# Six-axis palletizing robot for rental

**Who needs it and why**
- A rental firm lends stacking robots to packing halls for weeks at a time. Operators change, arms get bumped, and every unit returns to a small workshop.
- It needs a complete six-axis robot arm with a floor stand and a vacuum gripper for cartons.

**What it must do**
- Payload 25 kg, gripper included. Reach 1,831 mm from the vertical axis to the wrist centre.
- Cartons from 400 × 300 to 600 × 400 mm, up to 300 mm high and 18 kg, gripped from above and carried level.
- Load a 1,200 × 800 mm pallet standing 0.5 m from the vertical axis, from the first layer to a stack of 1.8 m.
- Base turn of at least 300°.
- 8 cartons a minute, two shifts a day.
- Carton corners placed within ±5 mm.
- The carton stays held if electric power or air fails.

**Limits**
- Arm without stand: at most 280 kg, for the workshop's crane.
- Stand foot: at most 600 × 600 mm, on a concrete floor.
- Nothing for cartons to snag between elbow and gripper.
- Main axes survive an overrun at full drive torque. After a crash, the workshop repairs them without new castings (ISO 10218-1 applies).
- Cardboard dust, 5 to 40 °C, wiped down but not hosed.

**Must connect to**
- The existing 400 V control cabinet: one size 16 B connector for motors and encoders, one 8-pole M12 for 24 V and field bus.
- Air at 6 bar through an 8 mm hose.

**Business**
- 1,000 a year.
- Cost to make: at most €20,000 without the cabinet.
- Maker: a foundry and machine works. It can't grind or lap gear teeth, and can't age-harden aluminium castings.

**Design reasoning**

**1. What one carton asks of six axes**

Eight cartons a minute leave 7.5 s each. I limit the loaded arm to 5 m/s² in all, along its path and across it together, out to the carton's corners: the cups of part 8 can then hold a carton sideways, and a 150° turn at 1.2 m radius takes about 1.8 s if J6 keeps the carton's heading. Link masses are estimates: lower arm 40 kg, elbow 38, forearm and wrist 22.

- J2 outstretched: (40 × 0.42 + 38 × 0.84 + 22 × 1.3 + 25 × 1.76) × 9.81 ≈ 1,190 N m at rest, half as much again while lifting.
- J3: (25 × 0.92 + 22 × 0.46) × 9.81 ≈ 320 N m.
- J1, outstretched: 40 × 0.5² + 38 × 0.92² + 22 × 1.38² + 25 × 1.83² ≈ 168 kg m², × 4.2 rad/s² ≈ 710 N m. That is the ramp of the 1.2 m turn; at full reach 5 m/s² allows less.
- J4 and J5, tool down: (18 × 0.44 + 5 × 0.2) × 5 ≈ 45 N m.
- J6, with the largest carton's corners 0.36 m out: carton inertia 0.78 kg m² × 5 / 0.36 ≈ 11 N m.

**2. A stand that puts the shoulder at stack height**

The foam face lies 292 mm from J5, so the top layer needs the wrist at about 2.1 m. An arm on the floor, with J2 at 425 mm, would reach only about 0.63 m out there. With the pallet's long side toward the robot, the farthest carton's centre is 1.22 m out. A 1,200 mm stand raises J2 to 1,625 mm and covers both top and bottom layers.

The column is a 300 mm square tube with 8 mm walls. J2's peak of 4,000 N m tilts its top by 0.00016 rad, or 0.3 mm at full reach. Stock tube and plate, welded, need no pattern, which helps the cost.

**3. Lines through the middle**

An outside loop at J1 would need about 0.9 m of slack for 340° at 150 mm radius. The J1 motor therefore stands beside the axis, and the harness rises through a hollow reducer with a 57 mm passage. Tool lines enter the hollow J4 spindle, run through the forearm and cross the wrist in a soft conduit into the hollow flange. A hose package on the forearm would be simpler to change, but cartons would catch it.

**4. Little play in the long axes**

Ordinary planetary gearboxes with 5 minutes of play in J1 to J3 could move the wrist 2.7 mm sideways and 3.9 mm up and down. With the wrist's own play that would use up most of the ±5 mm. Bought cycloidal reducers have about a minute each.

| Axis | Ratio | Needed, N m | Rated / peak, N m | Speed |
|---|---|---|---|---|
| J1 | 124.7 | 710 | 980 / 2,450 | 210°/s |
| J2 | 137 | 1,190; 1,790 lifting | 1,400 / 4,000 | 210°/s |
| J3 | 105 | 320; 490 lifting | 600 / 1,500 | 265°/s |
| J4 | 50.6 | 45 | 110 / 260 | 420°/s |
| J5 | 33.9 | 45 | 75 / 170 | 420°/s |
| J6 | 24.9 | 11 | 40 / 95 | 720°/s |

J2 is limited by its motor: 12 N m × 137 × 0.85 ≈ 1,400. The reducers limit J1 and J3. The fastest main motor turns at 35 × 137 = 4,795 rpm, under its 5,000. J1 and J2 share one motor type and J4 to J6 another, for cost and spares.

**5. A one-sided wrist without lapped gears**

J5 and J6 motors lie in the forearm and drive two shafts in a single side beam, which leaves the middle to the conduit. Belts lose: 170 N m at 60 mm radius pulls 2.8 kN, and the pretension for that would load the wrist's bearings all the time. Hypoid pairs need lapping.

I use hobbed pinions with face gears, and a bevel pair last in J6. Teeth are cut before hardening, so the spur, face and bevel meshes get 0.06, 0.08 and 0.1 mm of play. Picked shims set the face and bevel meshes. J4, J5 and J6 keep about 4.5, 7 and 16 minutes. Crossed-roller bearings carry the three outputs.

**6. Iron inside, aluminium outside**

Base, turret and lower arm are ductile iron, for stiffness and knocks. From the elbow outward the castings are A356. They weigh an estimated 20 kg; iron would add 33 kg at about 1 m, or 320 N m, and take J2 over its rating. The alloy stays unaged, so the wall that carries the elbow's barrel is 19 mm thick and runs into it in a broad blend.

**7. Overruns hit cheap steel**

J1 and J3 strike buffered 20 mm pins with 18 mm necks. J1's peak is 2,450 / 0.151 = 16.2 kN, which gives the neck about 880 MPa; 42CrMo4 bar of this size yields at about 750, so J1's pin needs a harder temper or a thicker neck. In a crash the pin bends. J2 has a steel stop under an M20 screw, which meets 4,000 / 0.156 = 25.7 kN.

**8. Holding the carton**

Four 75 mm cups, whose lips seal at about 70 mm, hold about 920 N at −0.6 bar, 5.2 times an 18 kg carton. Cylinders with 25 mm stroke draw it against a foam pad with 24 suction cells, whose valves throttle when uncovered. In a 5 m/s² turn, at a friction of 0.5, the carton needs 18 × (9.81 + 5 / 0.5) ≈ 357 N; at −0.5 bar, where the vacuum switch reports a grip, the cups alone give 770 N, 2.2 times that. Cardboard calls for 2, and cells over a seam may shut; 55 mm cups would give only 1.1. Friction and lip are assumed, so the thin margin over 2 has to be tested on real cartons. The cups stand 10 mm clear of the foam. The valves that feed the ejector are open without current, so a power cut keeps the vacuum.

**Making**
- Large links: sand-cast with draft and mostly 3 mm of stock, then milled and bored. Sand patterns suit 1,000 a year.
- Gears: 16MnCr5, cut, case-hardened, with bores and seats ground.
- Spindles, stops, retainers: turned. Gear cases: milled from extrusion.
- Lower arm's covers, panels, brackets: cut sheet, bent where needed. Forearm and wrist covers: sand-cast. J4 motor cover: moulded ABS.
- Bought: motors with brakes and absolute encoders, reducers, bearings, seals, connectors, valves, ejector, cups.

**Assembly**
1. Weld and anchor the stand.
2. Lay the turret on its back; fit J1 reducer, stop and base; bolt it to the stand.
3. Fit J2 reducer, J1 and J2 motors and lower arm, then the elbow built on the bench, and the J3 motor.
4. Build the wrist, shim its gears, and join it to the forearm on the bench.
5. Put the forearm into the elbow; drive the J4 retainer's screws from inside the gear chamber.
6. Fit the J4 ring gear, rear cover and J4 drive. Pull in the harness, then fit J6 drive, connector box, covers and gripper.

**Service**
- After a repair, dots across each joint give back its motor's turn, and the encoder the rest; a new motor needs calibrating.
- Three eye bolts lift the arm in a folded pose.
- The gripper's electrics part at one M12 plug.

**Check against the brief**
- Payload 25 kg: the drives meet it with the tool down, where J5 needs (20 × 0.44 + 5 × 0.2) × 5 ≈ 49 N m of its 75, and J2 1,190 of its 1,400; gripper 5 kg by estimate. Life of bearings and gears is to be tested.
- Reach: met, 75 + 840 + 916 = 1,831 mm.
- Carton sizes: met; the cups span about 360 × 270 mm, which keeps them 15 mm or more inside the smallest carton's edges.
- Pallet and 1.8 m stack: within reach with the pallet's long side toward the robot: over a bare EUR pallet the farthest wrist is √(1.145² + 1.19²) ≈ 1.65 m from J2, of 1.756; clearances to be tested.
- Base turn: met, 340° against 300°.
- 8 a minute over two shifts: to be tested.
- ±5 mm: to be tested. Wrist play alone is about ±1.8 mm at a carton's lower corner, too much for fine assembly work.
- Held without power: to be tested; the valves stay open without current. Held without air: **missed**; there is no reservoir, and leaking cartons fall. An air tank behind a non-return valve must feed the ejector while a pressure switch has the arm set its carton down; the ejector's draw decides the volume, and the switch needs an input of its own, as the I/O module's five ports are taken. The model below still lacks this tank and the elbow's bush, and can't be released without them.
- Arm mass: not shown. 250 kg and 5 kg of gripper, both by estimate, come within a tenth of the 280 allowed; the pieces' masses have to be summed.
- Foot: met, 500 × 500 mm against 600 × 600; its eight M20 anchors must be sized for the hall's concrete.
- Snagging: to be tested. The lines run inside the forearm, but the conduit lies bare beside the wrist beam, and the harness, a hose and a bus cable loop outside the elbow; whatever a carton catches needs a guard.
- Overrun: not shown. J1's pin must be strengthened first, and ISO 10218-1 wants stops to hold at full speed too: pin and buffer have to be sized for J1's ½ × 168 × 3.67² ≈ 1,130 J, plus about 200 J in its motor's rotor. Repair without new castings: **missed** at the elbow. Its bent pin is driven out from behind, but the base's sits blind and must be pulled, for which it has no thread yet. Tempered to yield at 900 MPa, the elbow's pin bends at about 35 kN, 25 mm out, which presses the mouth of its 20 mm seat with about 190 MPa and may crush the unaged alloy. A steel bush that the workshop can replace must line it. To halve the pressure it would have to be 40 mm across, but the lug ends 22 mm from the pin's axis. Pin, bush and lug have to be sized together; J3's peak of 12.2 kN allows a thinner neck.
- ISO 10218-1, dust and temperature: to be tested. Motors and gear chambers are sealed singly, because the forearm is open to the tool passage.
- Cabinet and air connections: met at the base, with one 16 B, one 8-pole M12 and one 8 mm union.
- Cost: not costed, which must be done against the €20,000 before release; shared motors, the welded stand and sand castings serve it.

**Trade-offs I accept**
- Held level, the gripper with a full carton puts about 88 N m on J5, over its 75 rated. Hence cartons are carried with the tool down.
- J5's gear flanks see an estimated 1,440 MPa at peak; they need a life test.
- The conduit bends to about R80 at J5 = 90° and R46 at 140°. Near the ends it is a wearing part.
- Near the ends of J5 the gripper can meet the forearm; the cell's program must prevent it.
- Milling each large face gear takes an estimated hour and a half, or 1,500 hours a year for each; the maker has yet to say whether it has the machines.

design.py (build123d, millimetres) builds the pieces and their assembly, and ends with product, the parts list, where each made piece names the folder of its shop programs. Its other words: bodies: what moves as one, the first standing still; joins: how the copies of a body hold; joints: a tree, each at 0 in the pose drawn; couples: gears, screws, belts and cables; cables: drawn only; order: each copy with the way it comes from, and how far; show: about six seconds of the product at work; stands: false if it is held, hung or bolted down; mounted: what a wall, door or bench holds; yearly: how many are made in a year; spec: the ratings, loads, sizes and flows of such a product; drives: what moves each axis; tools: tool points with their payload; harnesses: wires and cables with their ends, holds and runs, cut to length. Part 1 of 6:

FILE: design.py
"""Six-axis hollow-wrist palletizing robot, 25 kg, 1831 mm, on its pedestal, with a vacuum gripper."""
import math
from bisect import bisect
from functools import cache
from itertools import accumulate
from typing import NamedTuple

from build123d import *


# ---------------------------------------------------------------- axes and pose
PEDESTAL_HEIGHT = 1200
J2_HEIGHT, J2_FORWARD, LOWER_ARM, J4_OFFSET, FOREARM, WRIST = 425, 75, 840, 215, 890, 90
J1_POSE, J2_POSE, J3_POSE, J5_POSE = 45, 34, -25, -31  # J3 is counted against the lower arm; J4 stands at 0

# ---------------------------------------------------------------- fits and seals
TIGHT, SNUG, TUBE_PRESS = 0.004, 0.005, 0.045  # on the radius: a hub that is pressed on, a k5 bearing seat or m6 pin, a thin tube
EASY, FREE_PILOT = 0.015, 0.07  # off the radius: a close pilot, and a large cover's pilot in a milled bore
NIP = 0.1  # the seat of a crossed roller bearing is so much shorter than its ring, which the screws therefore clamp
SHIM, SHIM_ROOM = 0.5, 0.5  # each face and bevel gear stands on a shim that is picked to set its mesh; the gap that lets a thinner one be clamped
SHAFT_CLIP, BORE_CLIPS = (11.5, 1), {28: (29.4, 1.2), 37: (39, 1.5)}  # DIN 471 for 12 and DIN 472: groove diameter, ring thickness
CLIP_PLAY = 0.1
CORD, THIN_CORD, STEP_WIDTH, STEP_DEPTH = 2, 1.5, 1.3, 0.78  # O-rings, and in cords the step at a bore's mouth that each lies in
RING_WIDTH, RING_DEPTH = STEP_WIDTH * CORD, STEP_DEPTH * CORD

# ---------------------------------------------------------------- gearing
PRESSURE = math.radians(20)
SPUR_MODULE, SPUR_SHIFT, PINION_TEETH, WHEEL_TEETH, J6_WHEEL_TEETH = 0.8, 0.4, 12, 59, 47
FACE_MODULE, FACE_SHIFT, SHAFT_TEETH = 1.5, 0.6, 10
PINION_TIP, SHAFT_TIP = 5.85, 9.4  # radii; both pinions are topped, which leaves lands of 0.45 and 0.7 module
FACE_TIP, FACE_ROOT, FACE_FILLET, CROWN = 6.85, 9.6, 0.75, 0.01  # tooth tips and roots from the pinion's axis; root radius; relief at the teeth's ends
FACE_LEAD = 0.0013  # the flanks are eased outward by the slope that a pinion takes at rated torque
J4_RING, J5_RING, J6_RING = (103, 76, 90), (69, 50, 64), (52, 38, 48)  # teeth, inner and outer radius
BEVEL_MODULE, BEVEL_WIDTH, BEVEL_PINION, BEVEL_RING = 2, 8, 36, 44
J1_MODULE, J1_PINION_TEETH, J1_WHEEL_TEETH = 2, 27, 90
CRANK_MODULE, THROW = 1.5, 1.2
# Off each tooth of both gears: the wrist's meshes have 0.06, 0.08 and 0.1 of play, which takes up what the quench moves the flanks;
# it leaves 4.5, 7 and 16 minutes in J4, J5 and J6, more than lapped pairs have
BACKLASH, SPUR_BACKLASH, FACE_BACKLASH, BEVEL_BACKLASH = 0.08, 0.03, 0.04, 0.05
SPUR_CENTRES = SPUR_MODULE * (WHEEL_TEETH + PINION_TEETH) / 2
J6_CENTRES = SPUR_MODULE * (J6_WHEEL_TEETH + PINION_TEETH) / 2
J1_CENTRES = J1_MODULE * (J1_PINION_TEETH + J1_WHEEL_TEETH) / 2
J6_POSE = (2 * 360 - J5_POSE * BEVEL_PINION) / BEVEL_RING


class Motor(NamedTuple):
    size: float  # across the flange and the flats
    length: float  # from the flange to the face of the encoder's plate
    spigot: float
    spigot_length: float
    circle: float
    screw: int
    flange: float
    shaft: float
    reach: float
    bearing: tuple
    rear_bearing: tuple
    cap: float


MAIN_MOTOR = Motor(130, 220, 110, 6, 145, 8, 12, 24, 40, (25, 52, 15), (25, 52, 15), 32)
ELBOW_MOTOR = MAIN_MOTOR._replace(length=160)
WRIST_MOTOR = Motor(60, 124, 50, 5, 70, 4, 6.5, 14, 15, (15, 35, 11), (10, 22, 6), 11)
MOTOR_SEAL, FRONT_BEARING = 7, 5  # width of the oil seal in each motor's nose, and the height of the bearing behind it
# A wrist pinion's shank slides into the hollow shaft and is turned until its slot finds the cross pin; retaining compound takes up the play
SHANK, SHANK_LENGTH, DRIVE_PIN = 8, 20, 3  # the pin is pressed in tight, behind the lip of the oil seal
WRIST_SOCKETS = [(WRIST_MOTOR.size / 2, y, WRIST_MOTOR.length - 25) for y in (-8.5, 8.5)]  # flush, sealed M12 sockets for power and encoder
SOCKET_DEPTH, PLUG_OUTLET = 5, (0, -26, 17)


class Reducer(NamedTuple):
    pins: int
    pin_radius: float  # of the circle that they lie on
    sun: int  # teeth of the input gear
    planet: int  # teeth of each crankshaft's gear
    journal: float  # radius of a crankshaft's bearings
    carrier: float  # radius
    case: list  # section of the case, without the band that holds the pins
    rear: float  # thickness of the carrier's first flange
    disc: float
    height: float  # of the carrier
    gears: float  # height at which the spur gears begin
    bore: float


J1_REDUCER = Reducer(52, 105, 60, 42, 14, 98, [(108, 4), (114, 4, 1), (114, 25), (135, 25, 1), (135, 62, 1), (115 - EASY, 62), (115 - EASY, 67, 0.5), (111, 67), (111, 49), (108, 49)], 18, 8, 49, 51, 72)
J2_REDUCER = Reducer(40, 92, 15, 51, 20, 87, [(95, 0), (99 - EASY, 0, 1), (99 - EASY, 20), (119, 20, 1), (119, 48, 1), (100, 48), (100, 78, 1), (95, 78)], 16, 16, 82, 71, 40)
J3_REDUCER = Reducer(40, 71, 15, 39, 15, 66, [(74, -2), (56, -2), (56, -25.5), (64 - EASY, -25.5, 0.5), (64 - EASY, -20), (91, -20, 1), (91, 8, 1), (77.5, 8), (77.5, 74, 1), (74, 74)], 16, 14, 78, 67, 40)

# ---------------------------------------------------------------- pedestal and base (x forward, y left, z up from the base face)
COLUMN, COLUMN_WALL, COLUMN_CORNER = 300, 8, 16
FOOT_PLATE, FOOT_THICK, FOOT_CORNER, FOOT_HOLE, TOP_HOLE, ANCHORS = 500, 20, 40, 200, 180, 210
TOP_PLATE, TOP_THICK, PAD_D, PAD_HEIGHT = 366, 15, 64, 32
BASE_BOLTS, FOOT_RADIUS, FOOT_TOP = 146, 30, 24
J1_SEAT, BASE_CEILING, BASE_REAR = 160, 136, -168
J1_STOP, STOP_POST, STOP_SOCKET, STOP_HANG = 151, 183, 26, 12  # radius on which the base's stop pin and the turret's stop lie; top of the pin's post; the stop's length in its socket and below it
STOP_PIN, STOP_NECK, STOP_PIN_SEAT, STOP_PIN_OUT, BUFFER = 20, 18, 60, 36, 25  # J1 and J3 strike a buffered pin that bears their peak torque, and bends at its neck in a crash
BOX_WIDTH, BOX_BOTTOM, BOX_TOP, BOX_FACE, BOX_SLOPE, SHEET = 234, 22, 193, -232, 32, 2
NECK_TOP, GASKET, GASKET_ROOM = 157, 3, 2  # of the base's neck; its foam gasket, and what the box's rim squeezes it to
PANEL = BOX_FACE - SHEET
MAIN_SOCKET, AIR_INLET, SIGNAL_INLET, EARTH_STUD = (33, 122), (-66, 146), (-88, 50), (-6, 56)  # y, z on the panel
BOARD, BOARD_HOLES, BOARD_AT, BOARD_LIFT = (84, 44), (76, 36), (50, 68), 10
TUBE_D, PASSAGE, TUBE_LENGTH, TUBE_FOOT = 60, 57, 122, 148
STOCK, DRAFT = 3, 1.2  # left on a casting where it is machined; degrees

# ---------------------------------------------------------------- turret
TURRET_FOOT, TURRET_FLOOR, DECK = 222, 264, 292
J1_MOTOR_ANGLE, J1_MOTOR_TURN = 135, 53
J2_FLANGE, J2_PLATE, J2_START, J2_CASE_SEAT, J2_OUTPUT = -45, -60, -78, -98, -160  # stations along y
UPRIGHT_RADIUS, J2_CASE_CIRCLE, TURRET_SIDE = 120, 110, -134
TUNNEL = ((36, -35, 311), (50, -145, 249))  # the harness's way under the J2 reducer
GUARD_TOP = 311
# Three slings of 1.8 m lift the robot with J2 at -20 and J3 at -70, where its centre of mass lies amid the eyes
EYE_BOLTS = [(-166, -2, DECK), (-112, -84, DECK), (187, 8, GUARD_TOP)]

# ---------------------------------------------------------------- lower arm (z from J2 to J3)
ARM_FACE, ARM_PARTING, ARM_BACK, ARM_COVERS, ARM_WALL = -138, -175, -236, -242, 7
J2_HUB, J3_HUB = 118, 97
ARM_FRONT = ((104, 56), (2, 430), (88, 799))
ARM_REAR = ((-112, -37), (-177, 400), (-90, 876))
ARM_PADS = (((-129, 566), (-141, 516)), ((-142, 354), (-137, 305)))
HUB_BLEND = ((-11, 18), (-0.5, 18), (1.5, 11), (6, 6), (15, 2.5))  # height over the arm's face, and how far the J3 hub's foot runs out toward J2
ARM_EDGE_SCREWS, ARM_EDGE_Y = (648, 670), -162  # blank the threads for a cable clamp on the rear edge
J2_BUFFER, J2_SPARE_STOP, J2_STOP_SEAT = (-22, 154), (-75, 138), ARM_FACE - 0.5
J2_COVER, J3_COVER = 99, 87  # radii
HATCH_AT, HATCH = (-86, 430), (110, 250)

# ---------------------------------------------------------------- elbow (x along the forearm)
J3_FLANGE, ELBOW_RIGHT, ELBOW_LEFT, J3_START, J3_OUTPUT = -25, -42, 60, -62, -140
# Rows: y, x of the rear wall, z and radius of its corner, z and radius of the belly's corner, x at which the slant under the panel crosses z = 0, x of the front wall
ELBOW_ROWS = [(0, -93, -87, 68, -109, 125, 211, 266), (24, -91, -85.5, 61, -106, 132, 210.2, 265.4), (43, -88, -83, 51, -101.5, 142, 209.2, 264.5),
              (52, -86, -82, 45, -98.5, 146, 205.5, 262), (57.5, -84.5, -80.5, 41, -95.5, 146, 198, 257), (60, -82, -78, 38, -92, 146, 187, 249)]
MOTOR_GUARD_TOP, POST_SEAT = 56, 62
CRADLE = [(-120, 135), (-120, MOTOR_GUARD_TOP), (-77, MOTOR_GUARD_TOP), (-77, -74, 36), (60, -85, 150), (137, -46, 80), (163, 25, 60), (137, 98, 20), (137, 135)]
CABLE_ROOM = [(100, -28), (162, -28, 30), (254, 64, 30), (254, 93, 10), (172, 93, 20), (152, 80, 20), (100, 80)]  # its mouth lies between two deep sills
CRADLE_FLOOR, CRADLE_FILLET, ROOM_FILLET = J3_FLANGE + STOCK, 20, 8  # cradle and cable room share one floor, which their walls blend into
BARREL_RADIUS, BARREL_REAR, BARREL_FRONT = 103, 140, 270
BARREL_BORE = 16  # depth of the rear cover's seat; it runs out into the cored chamber, so the ring gear passes no cast edge
HAUNCH, HAUNCH_ENDS = [(-30, 62), (-40, 62), (-47, 108, 60), (-75, 147), (-30, 147)], (110, 235)  # y, z and x of the blend from the right wall into the barrel
J4_PINION_X, J4_SLANT, J4_PAD, J4_FLANGE, J4_SPIGOT = 218, 40, 106, 179, 36
J4_COVER_OUTLINE = [(-8, 124), (-66, 82), (-76, 18), (-40, -51), (12, -52), (76, 18), (77, 60), (68, 98)]  # about the pinion's axis
J4_COVER_CROWN = [(-20, 67), (-56, 60), (-62, 18), (-48, -8), (8, -19), (32, 6), (31, 36), (14, 62)]
J4_COVER_SHOULDER, J4_COVER_HEIGHT = 150, 215
J4_COVER_EDGE = [(4.5, -1.7), (2.6, -0.7), (1.2, 1.2), (0, 6)]  # the crown's round edge: depth under the top, and inset
J4_COVER_BLEND = [(-4, 0), (0, 0.02), (4, 0.07)]  # the round shoulder: height above it, and share of the way from the outline to the crown
J4_COVER_EARS = [(-42, 110), (-65, -22), (50, -23), (33, 119)]
J3_STOP, J3_STOP_SEAT = (116.5, 38), -90
ELBOW_INLET = (199, 57)
PLATE_SEAT, PLATE_THICK, PLATE_X, PLATE_Y = 104, 5, (-154, 96), (-72, 209)

# ---------------------------------------------------------------- forearm and wrist (x along J4)
FOREARM_REAR, FOREARM_WALL, FOREARM_FRONT = 308, 680, 698
GEAR_PLATE = 6  # closes a spur gear chamber and carries its motor
BEAM_REAR = FOREARM_FRONT + GEAR_PLATE
# Rows: x, y from, y to, half height, y of the highest line, fullness to the left and to the right of it
FOREARM_ROWS = [(305, -58, 160, 58, 4, 3.6, 2), (420, -58, 162, 58, 6, 4, 2), (530, -55, 162, 57, 10, 4, 2), (612, -51, 162, 55, 18, 4, 2.1),
                (636, -36, 162, 54, 36, 3.8, 2.3), (662, 8, 162, 53, 66, 3.3, 3), (684, 36, 162, 53, 84, 3, 3.8), (701, 40, 162, 53, 88, 3, 4)]
PARTING_Y, PARTING_SLOPE = 112, 6  # the cover's seat, at the forearm's rear face
# Rows: along the seat, half width, height, fullness
COVER_ROWS = [(18, 30, 6, 2.6), (23, 41, 22, 2.8), (35, 49, 37, 3), (58, 52, 45, 3.2), (110, 52, 41, 3.2), (230, 47, 28, 3), (320, 41, 18, 2.6), (361, 35, 12.5, 2.3)]
COVER_SCREWS = [(8, 42), (118, 45), (232, 40), (344, 31)]
BEAM_INNER, GEAR_CHAMBER = 85, 129.5
# Rows: x, y from, y to, half height, y at which the flat side begins and ends, half heights of the inner face and of the crown, radius of the edges
BEAM_ROWS = [(701, 40, 162, 52, 55, 132, 35, 24, 24), (724, 49, 161, 50, 71, 131, 29, 21, 20), (750, 73, 159, 45, 98, 133, 19, 20, 14), (778, 84, 157, 42, 109, 136, 17, 21, 12),
             (812, 84.6, 156, 49.5, 109, 135, 24, 26, 10), (845, 82.6, 153.5, 59, 103, 127, 41, 32, 10), (882, 82.2, 148, 69.5, 96, 117.5, 59, 39, 10), (965, 82.2, 138, 69.5, 96, 117.5, 59, 49, 10)]
BEAM_FACETS, WRIST_COVER_WALL = (-54, -18, 18, 54), 3.5
BEAM_PARTING, BEAM_CREASE, BEAM_SLANT, COVER_NOSE = 113, 881, 30, 812  # the cover's seat lies level ahead of the crease, and rises behind it to the beam's crown
J5_SHAFT_Y, J6_SHAFT_Y, J6_FLANGE_X, COUPLING_X = 104, 135, 490, 645
BALL, J4_BALL, NEEDLE, J4_NEEDLE, TAIL_SEAL = (12, 28, 8), (12, 37, 12), (20, 26, 16), (20, 26, 20), (12, 22, 5)  # 6001, 6301, HK2016, HK2020: bore, outside, width
IDLER_BALL, IDLER_NEEDLE, IDLER_SLEEVE = (20, 47, 20.6), (25, 32, 16), (20, 25, 38.5)  # 3204, HK2516 and its inner ring
BALL_GRIP, NEEDLE_GRIP = 0.015, 0.03  # their seats in aluminium are so much smaller: N7 and R7
WHEEL_DEPTH = 31  # from a wrist motor's flange to the bearing behind its wheel
J6_EARS = 96  # y of the ledges that carry the J6 gear case
HEAD_RADIUS, HEAD_REAR, HEAD_FRONT, HUB_RADIUS, HUB_FACE = 57, 20, 70, 51, 77
HEAD_FILLET, CONDUIT_RELIEF = 10, 66  # the blend between the head's two barrels; the way past the hub, which ends as the rear seal's shoulder

# ---------------------------------------------------------------- gripper (x along the tool, y along the bar)
ADAPTER, ADAPTER_THICK = (150, 104), 12
WEB_Z, WEB_THICK, BAR_TOP, BAR_BOTTOM, BAR_LENGTH, BAR_WIDTH, FOAM = 53, 5, 128, 182, 240, 112, 20
WEB_BEND, WEB_TOE = 6.5, 18  # inside radius of a web's bends, and z of its flanges' edges
END_THICK, END_TOP = 10, 80
CUP_Y, CUP_Z, CUP_SEAT, CUP_STROKE = 141, 96, 170, 25
SLIDE_TOP, SLIDE_OUT = 70, 166

# ---------------------------------------------------------------- frames of the links
BASE = Pos(0, 0, PEDESTAL_HEIGHT) * Rot(0, 0, 90)
TURRET = BASE * Rot(0, 0, J1_POSE)
ARM = TURRET * Pos(J2_FORWARD, 0, J2_HEIGHT) * Rot(0, J2_POSE, 0)
ELBOW = ARM * Pos(0, 0, LOWER_ARM) * Rot(0, -J3_POSE, 0)
FORE = ELBOW * Pos(0, 0, J4_OFFSET)
HEAD = FORE * Pos(FOREARM, 0, 0) * Rot(0, -J5_POSE, 0)
TOOL = HEAD * Pos(WRIST, 0, 0) * Rot(J6_POSE, 0, 0)

WAYS = {"+X": (1, 0, 0), "-X": (-1, 0, 0), "+Y": (0, 1, 0), "-Y": (0, -1, 0), "+Z": (0, 0, 1), "-Z": (0, 0, -1)}
HERE = Location()
UP, DOWN = (Align.CENTER, Align.CENTER, Align.MIN), (Align.CENTER, Align.CENTER, Align.MAX)


def toward(at, way, x=None):
    """The place at a point with its z along way."""
    return Plane(at, WAYS[x or ("+Y" if way[1] == "X" else "+X")], WAYS[way]).location


def polar(radius, angle):
    return radius * math.cos(math.radians(angle)), radius * math.sin(math.radians(angle))


J1_MOTOR = polar(J1_CENTRES, J1_MOTOR_ANGLE)
J1_MOTOR_SEAT = Pos(*J1_MOTOR, DECK) * Rot(0, 0, J1_MOTOR_TURN)  # on the turret
J4_SEAT = Pos(J4_PINION_X, 0, J4_OFFSET) * Rot(-J4_SLANT - 90, 0, 0) * Pos(0, 0, J4_PAD)  # on the elbow; z runs out along the pinion
ELBOW_PANEL = Pos(194, 0, -13) * Rot(0, 135, 0)  # on the elbow's underside
COVER_SEAT = Pos(FOREARM_REAR, PARTING_Y, 0) * Rot(0, 0, PARTING_SLOPE) * Rot(-90, 0, 0)  # on the forearm
WRIST_SLANT = Pos(BEAM_CREASE, BEAM_PARTING) * Rot(0, 0, -BEAM_SLANT)  # on the wrist beam; y stands on the seat

# ---------------------------------------------------------------- machined features
PITCH = {3: 0.5, 4: 0.7, 5: 0.8, 6: 1, 8: 1.25, 10: 1.5, 12: 1.75, 16: 2, 20: 2.5}
CLEAR = {3: 3.4, 4: 4.5, 5: 5.5, 6: 6.6, 8: 9, 10: 11, 12: 13.5, 16: 18, 20: 22}
HEAD_D = {3: 5.5, 4: 7, 5: 8.5, 6: 10, 8: 13, 10: 16, 12: 18, 16: 24, 20: 30}
KEY_SIZE = {3: 2.5, 4: 3, 5: 4, 6: 5, 8: 6, 10: 8, 12: 10, 16: 14, 20: 17}
LEAD_IN, POINT = 0.5, math.tan(math.radians(20))


class Holes(NamedTuple):
    """Like holes, drilled from the side that way points to."""
    way: str
    at: list  # their mouths
    d: float
    depth: float
    kind: str = "through"  # or "blind", "tapped", "tapped through", "reamed", "bored"
    seat: tuple = ()  # spot face or counterbore above the mouth: diameter, height
    frame: Location = HERE

    def drill(self):
        """Diameter and full-diameter depth of the drilled hole."""
        if self.kind.startswith("tapped"):
            return self.d - PITCH[self.d], self.depth + 3 * PITCH[self.d] * (self.kind == "tapped")
        if self.kind == "bored":
            return math.ceil(self.d - 1), self.depth
        return (round(self.d - 0.3, 1), self.depth + 1) if self.kind == "reamed" else (self.d, self.depth)

    def places(self, lift=0):
        return [self.frame * toward(at, self.way) * Pos(0, 0, lift) for at in self.at]


class Pocket(NamedTuple):
    """A milled face, pocket or bore that is open toward way."""
    way: str
    at: tuple  # middle of its floor
    size: object  # diameter, or length, width and corner radius
    rise: float
    fit: bool = False  # a seat, with a lead-in at its mouth; H7 where its size is whole
    frame: Location = HERE
    island: float = 0

    def places(self):
        return [self.frame * toward(self.at, self.way)]


class Groove(Pocket):
    """A circlip's groove in a bore."""


def sealed(bore, cord=CORD):
    """The step for an O-ring, and the seat below it."""
    seat = bore._replace(rise=bore.rise - STEP_DEPTH * cord)
    return Pocket(bore.way, tuple(Vector(bore.at) + Vector(WAYS[bore.way]) * seat.rise), bore.size + 2 * STEP_WIDTH * cord, STEP_DEPTH * cord, frame=bore.frame), seat


def clipped(way, at, bearing, lip=4):
    """The seat of a ball bearing whose outer face lies at this point, and the groove of the circlip that keeps it in."""
    (_, outside, width), (groove, ring) = bearing, BORE_CLIPS[bearing[1]]
    return Pocket(way, tuple(Vector(at) - Vector(WAYS[way]) * width), outside - BALL_GRIP, width + lip, fit=True), Groove(way, at, groove, ring + CLIP_PLAY)


def machine(*features):
    """Cuts holes and pockets from the part that is being built."""
    tools = []
    for cut in features:
        with BuildPart() as tool:
            if isinstance(cut, Holes):
                d, depth = cut.drill()
                Cylinder(cut.d / 2, cut.depth, align=DOWN)
                if depth > cut.depth or cut.kind == "blind":
                    turned([(0, 0), (d / 2, 0), (d / 2, -depth), (0, -depth - POINT * d / 2)])
                if cut.seat:
                    Cylinder(cut.seat[0] / 2, cut.seat[1], align=UP)
            else:
                with BuildSketch():
                    RectangleRounded(*cut.size) if isinstance(cut.size, tuple) else Circle(cut.size / 2)
                    if cut.island:
                        Circle(cut.island / 2, mode=Mode.SUBTRACT)
                extrude(amount=cut.rise)
                if cut.fit:
                    with Locations((0, 0, cut.rise)):
                        Cone(cut.size / 2, cut.size / 2 + LEAD_IN, LEAD_IN, align=DOWN)
        tools += [place * tool.part for place in cut.places()]
    add(tools, mode=Mode.SUBTRACT)


def zero_mark(way, at):
    return Holes(way, [tuple(Vector(at) + Vector(WAYS[way]))], 3, 2.5)


# Two dots stand in line at each axis's zero; they give back its motor's turn, and the encoder the rest
ZERO_MARKS = {"Base": [zero_mark("-Y", (-20, -124.5, 176))],
              "Turret": [zero_mark("-Y", (-20, TURRET_SIDE, TURRET_FOOT + 7)), zero_mark("+X", (J2_FORWARD + UPRIGHT_RADIUS, J2_CASE_SEAT + 5, J2_HEIGHT))],
              "Lower arm": [zero_mark("+X", (J2_HUB - 0.5, ARM_FACE - 15, 0)), zero_mark("-X", (-2.5 - J3_HUB, -86, LOWER_ARM))],
              "Elbow housing": [zero_mark("-X", (-92, ELBOW_RIGHT + 9, 0))],
              "J4 retainer": [zero_mark("-X", (-62, 0, 18))], "J4 spindle": [zero_mark("-X", (-59, 0, 298))],
              "Wrist beam": [zero_mark("-Y", (FOREARM, BEAM_INNER, HUB_RADIUS + 4))], "Wrist head": [zero_mark("+Z", (0, HUB_FACE - 4, HUB_RADIUS))],
              "J6 retainer": [zero_mark("+Z", (-52, 0, 12))], "Tool flange": [zero_mark("-X", (-42.5, 0, WRIST - 5.5))]}


def circle(centre, way, radius, count, start=0):
    """Points on a bolt circle; count may be a list of angles."""
    angles = [start + 360 * k / count for k in range(count)] if isinstance(count, int) else count
    return [tuple((toward(centre, way) * Pos(*polar(radius, a))).position) for a in angles]


def corners(a, b):
    return [(i * a, j * b) for i in (-1, 1) for j in (-1, 1)]


def between_cranks(*spread):
    return [60 + 120 * k + a for k in range(3) for a in spread]


# ---------------------------------------------------------------- sketches and bodies
def broken(points):
    """A polygon whose corners with a third number are chamfered by it; a negative one is passed on as a radius."""
    out = []
    for k, p in enumerate(points):
        near = [points[k - 1], points[(k + 1) % len(points)]] if len(p) == 3 and p[2] > 0 else []
        out += [tuple(p[i] + (q[i] - p[i]) * p[2] / math.dist(p[:2], q[:2]) for i in (0, 1)) for q in near] or [(*p[:2], *map(abs, p[2:]))]
    return out


def outline(points):
    """A polygon whose corners with a third number are rounded by it."""
    area = sum(p[0] * q[1] - q[0] * p[1] for p, q in zip(points, points[1:] + points[:1]))
    with BuildSketch() as sketch:
        Polygon(*[p[:2] for p in points[::1 if area > 0 else -1]], align=None)
        for p in points:
            if len(p) == 3:
                fillet(sketch.vertices().sort_by_distance(p[:2])[0], p[2])
    return sketch.sketch


def turned(profile, place=HERE, mode=Mode.ADD):
    """Revolves a section (radius, height, chamfer) about the z of place."""
    revolve(place * Plane.XZ.location * outline(broken(profile)), Axis(place), mode=mode)


def sideways(sketch, y0, y1, mode=Mode.ADD):
    """Extrudes a sketch drawn in x and z from y0 to y1."""
    return extrude(Plane.XZ.offset(-max(y0, y1)) * sketch, abs(y1 - y0), dir=(0, -1, 0), mode=mode)


def drafted(sketch, parting, *ends, mode=Mode.ADD):
    """Extrudes a sketch drawn in x and z from the y of a mould's parting to each end, with draft."""
    for y in ends:
        with BuildPart() as half:
            sideways(sketch, parting, y)
            draft(half.faces() - half.faces().filter_by(Axis.Y), Plane((0, parting, 0), z_dir=(0, y - parting, 0)), DRAFT)
        add(half.part, mode=mode)


def hollowed(skin, room):
    with BuildPart() as casting:
        add(skin)
        add(room, mode=Mode.SUBTRACT)
    return casting.part


def boss(at, way, d, height, mode=Mode.ADD):
    with Locations(toward(at, way)):
        Cylinder(d / 2, height, align=UP, mode=mode)


def block(x, y, z, mode=Mode.ADD):
    with Locations((sum(x) / 2, sum(y) / 2, sum(z) / 2)):
        Box(abs(x[1] - x[0]), abs(y[1] - y[0]), abs(z[1] - z[0]), mode=mode)


def slab(length, width, radius):
    with BuildSketch() as sketch:
        RectangleRounded(length, width, radius)
    return sketch.sketch


def round_face(radius):
    return Face(Wire.make_circle(radius))


def octagon(flats):
    return outline([polar(flats / 2 / math.cos(math.pi / 8), 22.5 + 45 * k) for k in range(8)])


def arch(x, mid, high, half, power):
    """Half of a full oval across x: 2 x half wide in z at y = mid, and reaching high from there."""
    turns = [k * math.pi / 400 for k in range(401)]
    fine = [Vector(x, mid + high * (math.sin(t) ** (2 / power) if 0 < k < 400 else 0), half * math.copysign(abs(math.cos(t)) ** (2 / power), math.cos(t))) for k, t in enumerate(turns)]
    run = [0, *accumulate((b - a).length for a, b in zip(fine, fine[1:]))]
    spots = [(bisect(run, s := run[-1] * k / 12) - 1, s) for k in range(1, 12)]
    points = [fine[0], *(fine[i] + (fine[i + 1] - fine[i]) * ((s - run[i]) / (run[i + 1] - run[i])) for i, s in spots), fine[-1]]
    ways = [Vector(0, math.copysign(run[-1] / 12, way * high), 0) for way in (1, -1)]
    return Edge.make_spline(points, ways, parameters=list(range(13)), scale=False)


def even(rows, count=24, sizes=2):
    """Rows at even steps, on curves that pass through the given ones and never overshoot them."""
    steps = [math.hypot(b[0] - a[0], max(abs(v - u) for u, v in zip(a[1:1 + sizes], b[1:1 + sizes]))) for a, b in zip(rows, rows[1:])]
    rates = [[(v - u) / h for u, v in zip(a, b)] for a, b, h in zip(rows, rows[1:], steps)]
    slopes = [rates[0], *([2 * p * q / (p + q) if p * q > 0 else 0 for p, q in zip(a, b)] for a, b in zip(rates, rates[1:])), rates[-1]]
    out = []
    for i in range(count):
        s, k = i * sum(steps) / (count - 1), 0
        while k < len(steps) - 1 and s > steps[k]:
            s, k = s - steps[k], k + 1
        t, h = s / steps[k], steps[k]
        out.append([(1 + 2 * t) * (1 - t) ** 2 * a + t * (1 - t) ** 2 * h * p + t * t * (3 - 2 * t) * b + t * t * (t - 1) * h * q for a, b, p, q in zip(rows[k], rows[k + 1], slopes[k], slopes[k + 1])])
    return out


def oval(row, wall=0):
    x, y0, y1, half, mid, left, right = row
    return [arch(x, mid, y1 - wall - mid, half - wall, left), arch(x, mid, y0 + wall - mid, half - wall, right)]


def limb(rows, wall=0):
    """A smooth link along x, or with wall the room inside it."""
    return Solid.make_loft([Wire(oval(row, wall)) for row in even(rows)])


def dome(rows, y=0):
    """A smooth cover along x that stands on the plane at y."""
    return Solid.make_loft([Wire([arch(x, y, high, half, power), Edge.make_line((x, y, -half), (x, y, half))]) for x, half, high, power in even(rows)])


# ---------------------------------------------------------------- teeth
def involute(angle):
    return math.tan(angle) - angle


def half_tooth(module, teeth, shift, radius, thin):
    """Half the angle that a tooth fills at a radius."""
    pitch = module * teeth / 2
    return (module * (math.pi / 2 + 2 * shift * math.tan(PRESSURE)) - thin) / (2 * pitch) + involute(PRESSURE) - involute(math.acos(min(pitch * math.cos(PRESSURE) / radius, 1)))


def tip_radius(module, teeth, shift=0):
    return module * (teeth / 2 + 1 + shift)


@cache
def spur_outline(module, teeth, shift=0, thin=BACKLASH):
    tip = tip_radius(module, teeth, shift)
    root = tip - 2.25 * module
    low = max(module * teeth / 2 * math.cos(PRESSURE), root)
    at = lambda r, k, side: polar(r, 360 * k / teeth + side * math.degrees(half_tooth(module, teeth, shift, r, thin)))
    edges = []
    for k in range(teeth):
        for side in (-1, 1):
            edges.append(Edge.make_three_point_arc(at(low, k, side), at((low + tip) / 2, k, side), at(tip, k, side)))
            if low > root:
                edges.append(Edge.make_line(at(root, k, side), at(low, k, side)))
        edges += [Edge.make_line(at(tip, k, -1), at(tip, k, 1)), Edge.make_line(at(root, k, 1), at(root, k + 1, -1))]
    return Face(Wire(edges))


def spur(module, teeth, z0, z1, shift=0, turn=0):
    extrude(Pos(0, 0, z0) * Rot(0, 0, turn) * spur_outline(module, teeth, shift), z1 - z0, dir=(0, 0, 1))


def swept_width(teeth, radius, depth):
    """Half of what a full pinion tooth sweeps out of a face gear as the two roll, at a radius and so far from the pinion's axis."""
    widths = []
    for k in range(-60, 61):
        across = k / 60 * math.sqrt(tip_radius(FACE_MODULE, SHAFT_TEETH, FACE_SHIFT) ** 2 - depth**2)
        turn = (math.atan2(across, depth) - half_tooth(FACE_MODULE, SHAFT_TEETH, FACE_SHIFT, math.hypot(across, depth), 0)) * SHAFT_TEETH / teeth
        widths.append((across - radius * math.sin(turn)) / math.cos(turn))
    return max(widths)


def face_gap(teeth, inner, outer):
    """A tooth gap at five radii, as (radius, half width at the tips, half width at the root)."""
    rows, low = [], FACE_ROOT - FACE_FILLET
    for k in range(5):
        radius = inner - 0.2 + k * (outer - inner + 0.3) / 4
        top, deep = (swept_width(teeth, radius, depth) + FACE_BACKLASH / 2 + FACE_LEAD * (radius - inner) + CROWN * (k / 2 - 1) ** 2 for depth in (FACE_TIP, low))
        rows.append((radius, top, top + (deep - top) * (FACE_ROOT - FACE_TIP) / (low - FACE_TIP)))
    return rows


def face_teeth(teeth, inner, outer):
    """Cuts the gaps of a face gear whose tips lie on z = 0."""
    sections, depth = [], FACE_ROOT - FACE_TIP
    for radius, top, root in face_gap(teeth, inner, outer):
        mouth = top + 0.1 * (top - root) / depth
        sections.append((Plane.YZ.offset(radius) * outline([(mouth, 0.1), (-mouth, 0.1), (-root, -depth, FACE_FILLET), (root, -depth, FACE_FILLET)])).wire())
    with PolarLocations(0, teeth):
        add(Solid.make_loft(sections), mode=Mode.SUBTRACT)


def bevel_point(teeth, mate, over, part=1):
    """Radius and height, from the apex, of a point on the back cone that stands so far over the pitch cone."""
    cone = math.atan2(teeth, mate)
    return part * (BEVEL_MODULE * teeth / 2 + over * math.cos(cone)), part * (-BEVEL_MODULE * mate / 2 + over * math.sin(cone))


BEVEL_TOE = 1 - 2 * BEVEL_WIDTH / (BEVEL_MODULE * math.hypot(BEVEL_PINION, BEVEL_RING))
BEVEL_TIP, BEVEL_ROOT = 1.3, -1.9  # stub teeth, which a ball mill reaches


def bevel_flank(teeth, mate, over):
    """A point on the flank of the gap that lies on +x, at the heel."""
    virtual = teeth / math.cos(math.atan2(teeth, mate))
    angle = math.pi / teeth - half_tooth(BEVEL_MODULE, virtual, 0, BEVEL_MODULE * virtual / 2 + over, BEVEL_BACKLASH) * virtual / teeth
    radius, z = bevel_point(teeth, mate, over)
    return Vector(radius * math.cos(angle), radius * math.sin(angle), z)


def bevel_teeth(teeth, mate, start=0):
    sections = []
    for part in (BEVEL_TOE - 0.03, 1.03):
        left = [bevel_flank(teeth, mate, over) * part for over in (BEVEL_ROOT, 0, BEVEL_TIP + 0.2)]
        right = [Vector(p.X, -p.Y, p.Z) for p in left]
        sections.append(Wire([Edge.make_three_point_arc(*left), Edge.make_line(left[2], right[2]), Edge.make_three_point_arc(*right[::-1]), Edge.make_line(right[0], left[0])]))
    with PolarLocations(0, teeth, start):
        add(Solid.make_loft(sections, ruled=True), mode=Mode.SUBTRACT)


# ================================================================ pedestal
COLUMN_LENGTH = PEDESTAL_HEIGHT - PAD_HEIGHT - TOP_THICK - FOOT_THICK


def make_pedestal_foot():
    with BuildPart() as foot:
        with BuildSketch():
            RectangleRounded(FOOT_PLATE, FOOT_PLATE, FOOT_CORNER)
            Circle(FOOT_HOLE / 2, mode=Mode.SUBTRACT)
            with Locations(*corners(ANCHORS, ANCHORS), *[polar(ANCHORS, 90 * k) for k in range(4)]):
                Circle(CLEAR[20] / 2, mode=Mode.SUBTRACT)
        extrude(amount=FOOT_THICK)
    return foot.part


def make_pedestal_column():
    with BuildPart() as column:
        with BuildSketch():
            RectangleRounded(COLUMN, COLUMN, COLUMN_CORNER)
            RectangleRounded(COLUMN - 2 * COLUMN_WALL, COLUMN - 2 * COLUMN_WALL, COLUMN_CORNER - COLUMN_WALL, mode=Mode.SUBTRACT)
        extrude(amount=COLUMN_LENGTH)
    return column.part


def make_pedestal_top():
    with BuildPart() as top:
        with BuildSketch():
            RectangleRounded(TOP_PLATE, TOP_PLATE, TOP_PLATE / 2 - BASE_BOLTS)
            Circle(TOP_HOLE / 2, mode=Mode.SUBTRACT)  # lets the cell's cables down the column
        extrude(amount=TOP_THICK)
    return top.part


PEDESTAL_PAD = [(0, 0), (PAD_D / 2, 0, 1), (PAD_D / 2, PAD_HEIGHT, 1), (0, PAD_HEIGHT)]
PEDESTAL_PAD_CUTS = [Holes("+Z", [(0, 0, PAD_HEIGHT)], 16, PAD_HEIGHT, "tapped through")]


def make_pedestal_pad():
    with BuildPart() as pad:
        turned(PEDESTAL_PAD)
        machine(*PEDESTAL_PAD_CUTS)
    return pad.part


# ================================================================ base
BRACKET_HOLES = 12  # half the distance between a harness bracket's screws
BOX_SCREWS = [(side * 106, 82) for side in (-1, 1)]
BATTERY_WINDOW, BATTERY_SCREWS = Pos(0, 145, 82) * Rot(-78.5, 0, 0), 42  # on the left flat
BASE_BRACKET = toward((BASE_REAR, 35, 40.5), "+X")


def bracket_holes(place, way, depth=9):
    return Holes(way, [tuple((place * Pos(side * BRACKET_HOLES, 0, 0)).position) for side in (-1, 1)], 5, depth, "tapped")


BASE_FEET = Holes("+Z", [(x, y, FOOT_TOP) for x, y in corners(BASE_BOLTS, BASE_BOLTS)], CLEAR[16], FOOT_TOP, seat=(36, 4))
J1_BOLT_PATTERN = [polar(84, a) for a in between_cranks(-24, -8, 8, 24)]
J1_CARRIER_BOLTS = Holes("-Z", [(*at, BASE_CEILING) for at in J1_BOLT_PATTERN], CLEAR[12], J1_SEAT - BASE_CEILING, seat=(21, 4))
BASE_CUTS = [
    Pocket("+Z", (0, 0, J1_SEAT + 3), 231, 21),
    Pocket("+Z", (0, 0, J1_SEAT), 2 * J1_REDUCER.carrier, 3, fit=True),
    Pocket("+Z", (0, 0, BASE_CEILING - 4), PASSAGE, 28),
    Pocket("+Z", (0, 0, TUBE_FOOT), TUBE_D, J1_SEAT - TUBE_FOOT, fit=True),
    BASE_FEET,
    Holes("+Z", [(J1_STOP, 0, STOP_POST)], STOP_PIN, STOP_PIN_SEAT, "reamed", (38, 4)),
    *[Pocket("-Z", (x, y, 0), 76, STOCK) for x, y in corners(BASE_BOLTS, BASE_BOLTS)],
    J1_CARRIER_BOLTS,
    Holes("-X", [(BASE_REAR, y, z) for y, z in BOX_SCREWS], 8, 16, "tapped", (22, 4)),
    bracket_holes(BASE_BRACKET, "-X"),
    Pocket("+Z", (0, 0, 0), (108, 84, 11), STOCK + 1, frame=BATTERY_WINDOW),
    Holes("+Z", [(side * BATTERY_SCREWS, 0, 0) for side in (-1, 1)], 4, 6, "tapped", frame=BATTERY_WINDOW),
]


def bell(foot, crown, z0, z1):
    """A cone with four slanted flats; foot and crown are its radius and the flats' distance from the axis."""
    with BuildPart() as body:
        loft([Pos(0, 0, z) * slab(2 * flat, 2 * flat, 5) for z, (_, flat) in ((z0, foot), (z1, crown))])
        turned([(0, z0), (foot[0], z0), (crown[0], z1), (0, z1)], mode=Mode.INTERSECT)
    return body.part


@cache
def base_skin():
    with BuildPart() as base:
        extrude(Pos(0, 0, 3) * slab(338, 338, 28), 18, taper=2)
        fillet(base.edges().group_by(Axis.Z)[-1], 5)
        add(bell((174, 156), (136, 128), 20, 158))
        turned([(0, 150), (126.8, 150), (126, 183, 1.5), (0, 183)])
        for x, y in corners(BASE_BOLTS, BASE_BOLTS):
            turned([(0, -STOCK), (FOOT_RADIUS - 0.3, -STOCK), (FOOT_RADIUS, 3), (FOOT_RADIUS - 1, FOOT_TOP + STOCK, 2), (0, FOOT_TOP + STOCK)], Pos(x, y))
        extrude(toward((BASE_REAR, 0, NECK_TOP - 70), "+X") * slab(BOX_WIDTH, 140, 6), 107)  # neck for the connector box
        extrude(BATTERY_WINDOW * Pos(0, 0, STOCK) * slab(100, 76, 8), -8)
        for y, z in BOX_SCREWS:
            boss((BASE_REAR, y, z), "-X", 18, STOCK)
        turned([(0, 3), (21.8, 3), (18, STOP_POST + 1.5, 2), (0, STOP_POST + 1.5)], Pos(J1_STOP, 0))  # post of the J1 stop
        extrude(Pos(J1_STOP - 19, 0, 15) * slab(44, 40, 5), 164, taper=DRAFT)
        turned([(0, J1_SEAT + 3 + STOCK), (112, J1_SEAT + 3 + STOCK, 2), (113, 190), (0, 190)], mode=Mode.SUBTRACT)
    return base.part


@cache
def base_room():
    with BuildPart() as room:
        add(bell((160, 144), (126, 119), 21, BASE_CEILING - STOCK))
        fillet(room.edges().group_by(Axis.Z)[-1], 8)
        boss((0, 0, -10), "+Z", 276, 35)
        extrude(toward((BASE_REAR - 10, 0, 89), "+X") * slab(186, 82, 14), 120)
        extrude(BATTERY_WINDOW * slab(62, 62, 14), 25, both=True)
    return room.part


def make_base():
    with BuildPart() as base:
        add(hollowed(base_skin(), base_room()))
        machine(*BASE_CUTS, *ZERO_MARKS["Base"])
    return base.part


# ================================================================ turret
# The bowl's radius at these heights, by the angle from the front round to the left: cable guard, motor ledge over the pinion's bulge, eye bolt's shelf
BOWL_HEIGHTS = [TURRET_FOOT - STOCK, 226, 236, 250, 262, 269, 275, 282, DECK, GUARD_TOP + STOCK]
BOWL = {0: [145, 153, 159, 175, 193, 201, 204, 206, 208, 205],
        15: [145, 153, 159, 175, 193, 201, 204, 206, 208, 205],
        30: [145, 153, 158, 174, 191, 199, 202, 204, 206, 203],
        45: [145, 152, 155, 164, 179, 189, 191, 192, 194, 191],
        60: [145, 151, 153, 156, 165, 173, 175, 176, 178, 175],
        75: [145, 151, 153, 154, 157, 160, 161, 162, 164, 161],
        90: [145, 151, 153, 154, 155, 156, 157, 158, 160, 157],
        100: [145, 151, 153, 154, 155, 157, 162, 165, 167, 164],
        110: [145, 151, 153, 154, 158, 166, 177, 183, 187, 184],
        120: [145, 152, 154, 161, 174, 181, 190, 197, 202, 199],
        130: [146, 153, 157, 170, 181, 186, 190, 194, 197, 194],
        140: [146, 153, 155, 163, 175, 181, 187, 191, 194, 191],
        150: [145, 151, 153, 154, 159, 172, 187, 192, 195, 192],
        160: [145, 151, 153, 154, 160, 182, 195, 198, 200, 197],
        170: [145, 151, 153, 156, 182, 197, 203, 205, 207, 204],
        180: [145, 151, 153, 158, 190, 200, 205, 207, 209, 206],
        190: [145, 151, 153, 156, 182, 195, 200, 202, 204, 201],
        200: [145, 151, 153, 154, 164, 176, 182, 184, 186, 183],
        210: [145, 151, 153, 154, 156, 161, 165, 167, 169, 166],
        **{angle: [145, 151, 153, 154, 155, 156, 157, 158, 160, 157] for angle in range(225, 301, 15)},
        315: [145, 151, 153, 155, 159, 162, 163, 164, 166, 163],
        330: [145, 151, 154, 161, 169, 173, 175, 176, 178, 175],
        345: [145, 152, 157, 169, 183, 190, 192, 194, 196, 193]}
J2_AXIS = lambda y: (J2_FORWARD, y, J2_HEIGHT)
MOTOR_PLATE_CIRCLE, MOTOR_PLATE_SEAT = 86, 130
J1_CASE_ANGLES = [J1_MOTOR_ANGLE + 20 * k for k in range(1, 18) if k != 8]  # none under the pinion and the tunnel
TURRET_BRACKETS = [Pos(76, 58, TURRET_FLOOR) * Rot(0, 0, 55), toward((22, TURRET_SIDE + 2, 243), "-Y", "-Z")]
TURRET_GREASE_PORT = Holes("+Y", [(-8, 148, 266)], 10, 11, "tapped", (18, 12))
TURRET_VENT = Holes("+Z", [(-66, -28, TURRET_FLOOR)], 8, 18, "tapped through", (16, 4))

TURRET_CUTS = [
    Pocket("-Z", (0, 0, TURRET_FOOT), 346, STOCK),
    *sealed(Pocket("-Z", (0, 0, TURRET_FOOT + 5.5), 230, 5.5, fit=True)),
    Pocket("-Z", (0, 0, 246), 192, 18.5),
    Holes("-Z", [(-8, 90, 246)], 5, 19, "blind"),  # meets the way from the grease port
    Pocket("-Z", (0, 0, 255), 89.98, 9, fit=True),  # M7
    Holes("-Z", circle((0, 0, TURRET_FOOT), "+Z", 124, J1_CASE_ANGLES), 8, 15, "tapped"),
    Pocket("-Z", (-J1_STOP, 0, TURRET_FOOT + STOP_SOCKET), 24, STOP_SOCKET, fit=True),
    Holes("-Z", [(-J1_STOP, 0, TURRET_FOOT + STOP_SOCKET)], 10, 15, "tapped"),
    Pocket("+Z", (0, 0, TURRET_FLOOR), 84, STOCK + 1),
    Pocket("+Z", (0, 0, 254), 80, 10, fit=True),
    Pocket("+Z", tuple(TURRET_BRACKETS[0].position), 50, STOCK + 1),
    Pocket("+Z", (0, 0, 0), (140, 140, 11), STOCK, frame=J1_MOTOR_SEAT),
    *sealed(Pocket("+Z", (*J1_MOTOR, DECK - 7), MAIN_MOTOR.spigot, 7, fit=True)),
    Pocket("+Z", (*J1_MOTOR, 227), 62, DECK - 234),
    TURRET_VENT,
    Holes("+Z", circle((0, 0, 0), "+Z", MAIN_MOTOR.circle / 2, 4, 45), 8, 15, "tapped", frame=J1_MOTOR_SEAT),
    Holes("+Z", EYE_BOLTS, 10, 19, "tapped", (28, 4)),
    bracket_holes(TURRET_BRACKETS[0], "+Z"),
    Pocket("-Y", J2_AXIS(J2_CASE_SEAT), 246, J2_CASE_SEAT - TURRET_SIDE),
    *sealed(Pocket("-Y", J2_AXIS(J2_START + 1), 198, J2_START + 1 - J2_CASE_SEAT, fit=True)),
    Pocket("-Y", J2_AXIS(J2_PLATE + 4), MOTOR_PLATE_SEAT, J2_PLATE + 3 - J2_START, fit=True),
    Holes("-Y", circle(J2_AXIS(J2_CASE_SEAT), "-Y", J2_CASE_CIRCLE, 16, 11.25), 8, 15, "tapped"),
    Pocket("-Y", tuple(TURRET_BRACKETS[1].position), (34, 50, 7), 2),
    bracket_holes(TURRET_BRACKETS[1], "-Y"),
    Holes("-Y", circle(J2_AXIS(J2_START + 1), "-Y", MOTOR_PLATE_CIRCLE, 8, 22.5), 6, J2_PLATE - J2_START - 1, "tapped through"),
    TURRET_GREASE_PORT,
    Holes("+Y", TURRET_GREASE_PORT.at, 6, 62, "blind"),
]
MOTOR_PLATE_FACE = Pocket("+Y", J2_AXIS(J2_PLATE), 202, STOCK)  # cut through the bore
MOTOR_PLATE_STEP = Pocket("+Y", J2_AXIS(J2_PLATE - RING_DEPTH), MOTOR_PLATE_SEAT + 2 * RING_WIDTH, STOCK)  # for its O-ring


def bowl_ring(z, *radii):
    return Wire([Edge.make_spline([Vector(*polar(radius, angle), z) for angle, radius in zip(BOWL, radii)], periodic=True, parameters=[*BOWL, 360])])


def run_on(a, b, count=3):
    """Further rows in line with these two."""
    return [[v + (v - u) * k for u, v in zip(a, b)] for k in range(1, count + 1)]


def bowl():
    """Bowl, guard, ledge and shelf as one smooth body."""
    *given, rim = zip(BOWL_HEIGHTS, *BOWL.values())
    rows = even(given, 16, len(BOWL))
    with BuildPart() as body:
        add(Solid.make_loft([bowl_ring(*row) for row in [*run_on(rows[1], rows[0])[::-1], *rows, *run_on(*rows[-2:])]]))
        split(bisect_by=Plane.XY.offset(BOWL_HEIGHTS[0]))
        split(bisect_by=Plane.XY.offset(DECK), keep=Keep.BOTTOM)
        add(Solid.make_loft([bowl_ring(*rows[-1]), bowl_ring(*rim)], ruled=True))
    return body.part


@cache
def turret_skin():
    with BuildPart() as upright:
        with BuildSketch() as side:
            add(outline([(-92, 250), (150, 250), (188, 386), (J2_FORWARD, J2_HEIGHT), (-37, 467), (-78, 345)]))
            with Locations((J2_FORWARD, J2_HEIGHT)):
                Circle(UPRIGHT_RADIUS)
        sideways(side.sketch, J2_PLATE, J2_CASE_SEAT - STOCK)
        fillet(upright.faces().sort_by(Axis.Y)[-1].edges(), 6)
        boss(J2_AXIS(J2_PLATE), "+Y", 200, STOCK)
        sideways(outline([(-80, 240), (116, 240), (116, 320), (-30, 345), (-80, 345, 6)]), J2_CASE_SEAT + 4, TURRET_SIDE)  # its ends stop J2
        boss(J2_AXIS(J2_CASE_SEAT - STOCK), "-Y", 246 - 2 * STOCK, 50, Mode.SUBTRACT)
        boss(J2_AXIS(J2_START - 2), "-Y", 198 - 2 * STOCK, 50, Mode.SUBTRACT)
        boss(J2_AXIS(0), "-Y", 130 - 2 * STOCK, 100, Mode.SUBTRACT)
    with BuildPart() as lug:  # of the J1 stop
        extrude(toward((-J1_STOP - 1, 0, DECK - 15), "-Z") * slab(72, 60, 16), DECK - TURRET_FOOT - 20, taper=2)
        fillet(lug.edges().group_by(Axis.Z)[0], 3)
    with BuildPart() as turret:
        add(bowl())
        sideways(outline([(-220, DECK), (128, DECK, 30), (165, GUARD_TOP, 20), (230, GUARD_TOP), (230, 330), (-220, 330)]), -220, 220, Mode.SUBTRACT)  # leaves the cable guard in front
        extrude(J1_MOTOR_SEAT * Pos(0, 0, -2) * slab(138, 138, 20), 2 + STOCK)
        for at in EYE_BOLTS:
            turned([(0, -2), (13.8, -2), (13, STOCK), (0, STOCK)], Pos(at))
        add(lug.part)
        boss((-J1_STOP, 0, TURRET_FOOT - STOCK), "+Z", 40, 15)
        block((-200, 250), (-220, TURRET_SIDE), (200, 330), Mode.SUBTRACT)
        block((116, 250), (-220, J2_CASE_SEAT - STOCK), (244, 330), Mode.SUBTRACT)
        add(upright.part)
    return turret.part


def turret_room():
    """The cable tray, the gear chamber and the tunnel."""
    with BuildPart() as room:
        extrude(Pos(0, 0, TURRET_FLOOR + STOCK) * outline([(-84, -52, 14), (165, -52, 20), (194, 10, 60), (172, 104, 60), (84, 140, 80), (8, 138, 16), (-8, 44, 16), (-68, 21), (-80, 5), (-84, -12, 14)]), 60, taper=-DRAFT)
        fillet(room.edges().group_by(Axis.Z)[0], 5)
        turned([(0, TURRET_FLOOR + STOCK), (51, TURRET_FLOOR + STOCK), (52.5, 327), (0, 327)])
        turned([(0, -28), (14, -28), (13, STOCK), (0, STOCK)], J1_MOTOR_SEAT * Pos(polar(MAIN_MOTOR.circle / 2, 225)), Mode.SUBTRACT)
        turned([(0, -50), (18, -50), (16, 20), (0, 20)], Pos(EYE_BOLTS[2]), Mode.SUBTRACT)
        turned([(0, 200), (93, 200), (93, 243), (37, 243), (37, 290), (0, 290)])
        boss((*J1_MOTOR, 231), "+Z", 56, 80)
        with Locations(Plane(TUNNEL[0], z_dir=Vector(TUNNEL[1]) - Vector(TUNNEL[0]))):
            Cylinder(19, math.dist(*TUNNEL), align=UP)
    return room.part


def make_turret():
    with BuildPart() as turret:
        add(hollowed(turret_skin(), turret_room()))
        machine(*TURRET_CUTS, MOTOR_PLATE_FACE, MOTOR_PLATE_STEP, *ZERO_MARKS["Turret"])
    return turret.part


# ================================================================ lower arm
J2_BOLT_PATTERN = [*[polar(70, a) for a in between_cranks(-16, 0, 16)], *[polar(50, a) for a in between_cranks(0)]]
J3_BOLT_PATTERN = [polar(56, a) for a in between_cranks(-17.5, 0, 17.5)]
J2_CARRIER_BOLTS = Holes("-Y", [(x, J2_OUTPUT - 18, z) for x, z in J2_BOLT_PATTERN], CLEAR[12], 18)
J3_CARRIER_BOLTS = Holes("-Y", [(x, J3_OUTPUT - 18, LOWER_ARM + z) for x, z in J3_BOLT_PATTERN], CLEAR[10], 18)
ARM_GREASE_PORTS = Holes("-Y", [at for y, z in ((J2_OUTPUT, 0), (J3_OUTPUT, LOWER_ARM)) for at in circle((0, y - 18, z), "-Y", 50, [120])], 8, 23, "tapped through")  # inlets; old grease leaves each reducer on its motor's side
HATCH_SCREWS = [*corners(HATCH[0] / 2 - 8, 70), (0, HATCH[1] / 2 - 8), (0, 8 - HATCH[1] / 2)]
ARM_BRACKETS = [toward((HATCH_AT[0] - 26, ARM_FACE - 18, HATCH_AT[1] + step), "-Y", "-Z") for step in (-55, 55)]
ARM_COVER_HOLES = Holes("-Y", [*circle((0, ARM_COVERS, 0), "-Y", J2_COVER - 8, 6), *circle((0, ARM_COVERS, LOWER_ARM), "-Y", J3_COVER - 8, 6),
                               *[(HATCH_AT[0] + x, ARM_COVERS, HATCH_AT[1] + z) for x, z in HATCH_SCREWS]], 5, 8, "tapped")


def on_rear_edge(z):
    """A place on the arm's rear edge, with its z out of the drafted wall."""
    edge = Edge.make_three_point_arc(*ARM_REAR)
    centre = edge.arc_center
    return Pos(centre.X, ARM_PARTING, centre.Y) * Rot(0, math.degrees(math.asin((z - centre.Y) / edge.radius)) - 90, 0) * Pos(0, 0, edge.radius) * Rot(-DRAFT, 0, 0) * Pos(0, ARM_EDGE_Y - ARM_PARTING)


ARM_EDGE_TAPS = [Holes("+Z", [(0, 0, 0)], 5, ARM_WALL + 5, "tapped through", frame=on_rear_edge(z)) for z in ARM_EDGE_SCREWS]
LOWER_ARM_CUTS = [
    Pocket("-Y", (0, ARM_COVERS, 0), 2 * J2_COVER + 10, STOCK),
    Pocket("-Y", (0, ARM_COVERS, LOWER_ARM), 2 * J3_COVER + 10, STOCK),
    Pocket("-Y", (HATCH_AT[0], ARM_COVERS, HATCH_AT[1]), (HATCH[0] + 10, HATCH[1] + 10, 50), STOCK),
    Pocket("-Y", (0, J2_OUTPUT - 18, 0), 160, STOCK + 1),
    Pocket("-Y", (0, J3_OUTPUT - 18, LOWER_ARM), 134, STOCK + 1),
    *[Pocket("-Y", tuple(place.position + Vector(9, 0, 0)), (42, 58, 11), STOCK + 1) for place in ARM_BRACKETS],
    J2_CARRIER_BOLTS, J3_CARRIER_BOLTS, ARM_GREASE_PORTS, ARM_COVER_HOLES,
    *[bracket_holes(place, "-Y") for place in ARM_BRACKETS],
    Pocket("+Y", (0, ARM_FACE - 2, 0), 232, 2),
    Pocket("+Y", (0, ARM_FACE - 12, 0), 215, 10, fit=True),
    Pocket("+Y", (0, J2_OUTPUT + 3, 0), 206, 7),
    Pocket("+Y", (0, J2_OUTPUT, 0), 2 * J2_REDUCER.carrier, 3, fit=True),
    Pocket("+Y", (0, -80, LOWER_ARM), 182, 8),
    Pocket("+Y", (0, -92, LOWER_ARM), 175, 12, fit=True),
    Pocket("+Y", (0, J3_OUTPUT + 3, LOWER_ARM), 160, 45),
    Pocket("+Y", (0, J3_OUTPUT, LOWER_ARM), 2 * J3_REDUCER.carrier, 3, fit=True),
    Holes("+Y", [(x, ARM_FACE + 8, z) for pad in ARM_PADS for x, z in pad], 8, 12, "tapped", (12, 2)),
    Holes("+Y", [(J2_BUFFER[0], J2_STOP_SEAT, J2_BUFFER[1])], 20, 26, "tapped", (50, 3)),
    Holes("+Y", [(J2_SPARE_STOP[0], J2_STOP_SEAT, J2_SPARE_STOP[1])], 20, 26, "tapped", (24, 3)),
]


def arm_outline(less=0):
    with BuildSketch() as side:
        with BuildLine():
            ThreePointArc(*ARM_FRONT)
            ThreePointArc(ARM_FRONT[2], (0, LOWER_ARM + J3_HUB), ARM_REAR[2])
            ThreePointArc(*ARM_REAR[::-1])
            ThreePointArc(ARM_REAR[0], (0, -J2_HUB), ARM_FRONT[0])
        make_face()
        if less:
            offset(amount=-less, kind=Kind.INTERSECTION)
    return side.sketch


def sector(inner, outer, start, end):
    arcs = [Edge.make_three_point_arc(*(polar(radius, a) for a in (start, (start + end) / 2, end))) for radius in (inner, outer)]
    return Wire([*arcs, *(Edge.make_line(arcs[0] @ k, arcs[1] @ k) for k in (0, 1))])


def raised_pad(a, b, width, y0, y1, flare):
    """A pad on the arm's face round the line from a to b, with sloping sides."""
    turn = math.degrees(math.atan2(b[1] - a[1], b[0] - a[0]))
    loft([Plane.XZ.offset(-y) * (Pos((a[0] + b[0]) / 2, (a[1] + b[1]) / 2) * Rot(0, 0, turn) * slab(math.dist(a, b) + width + 2 * more, width + 2 * more, 4 + more)) for y, more in ((y0, flare), (y1, 0))])
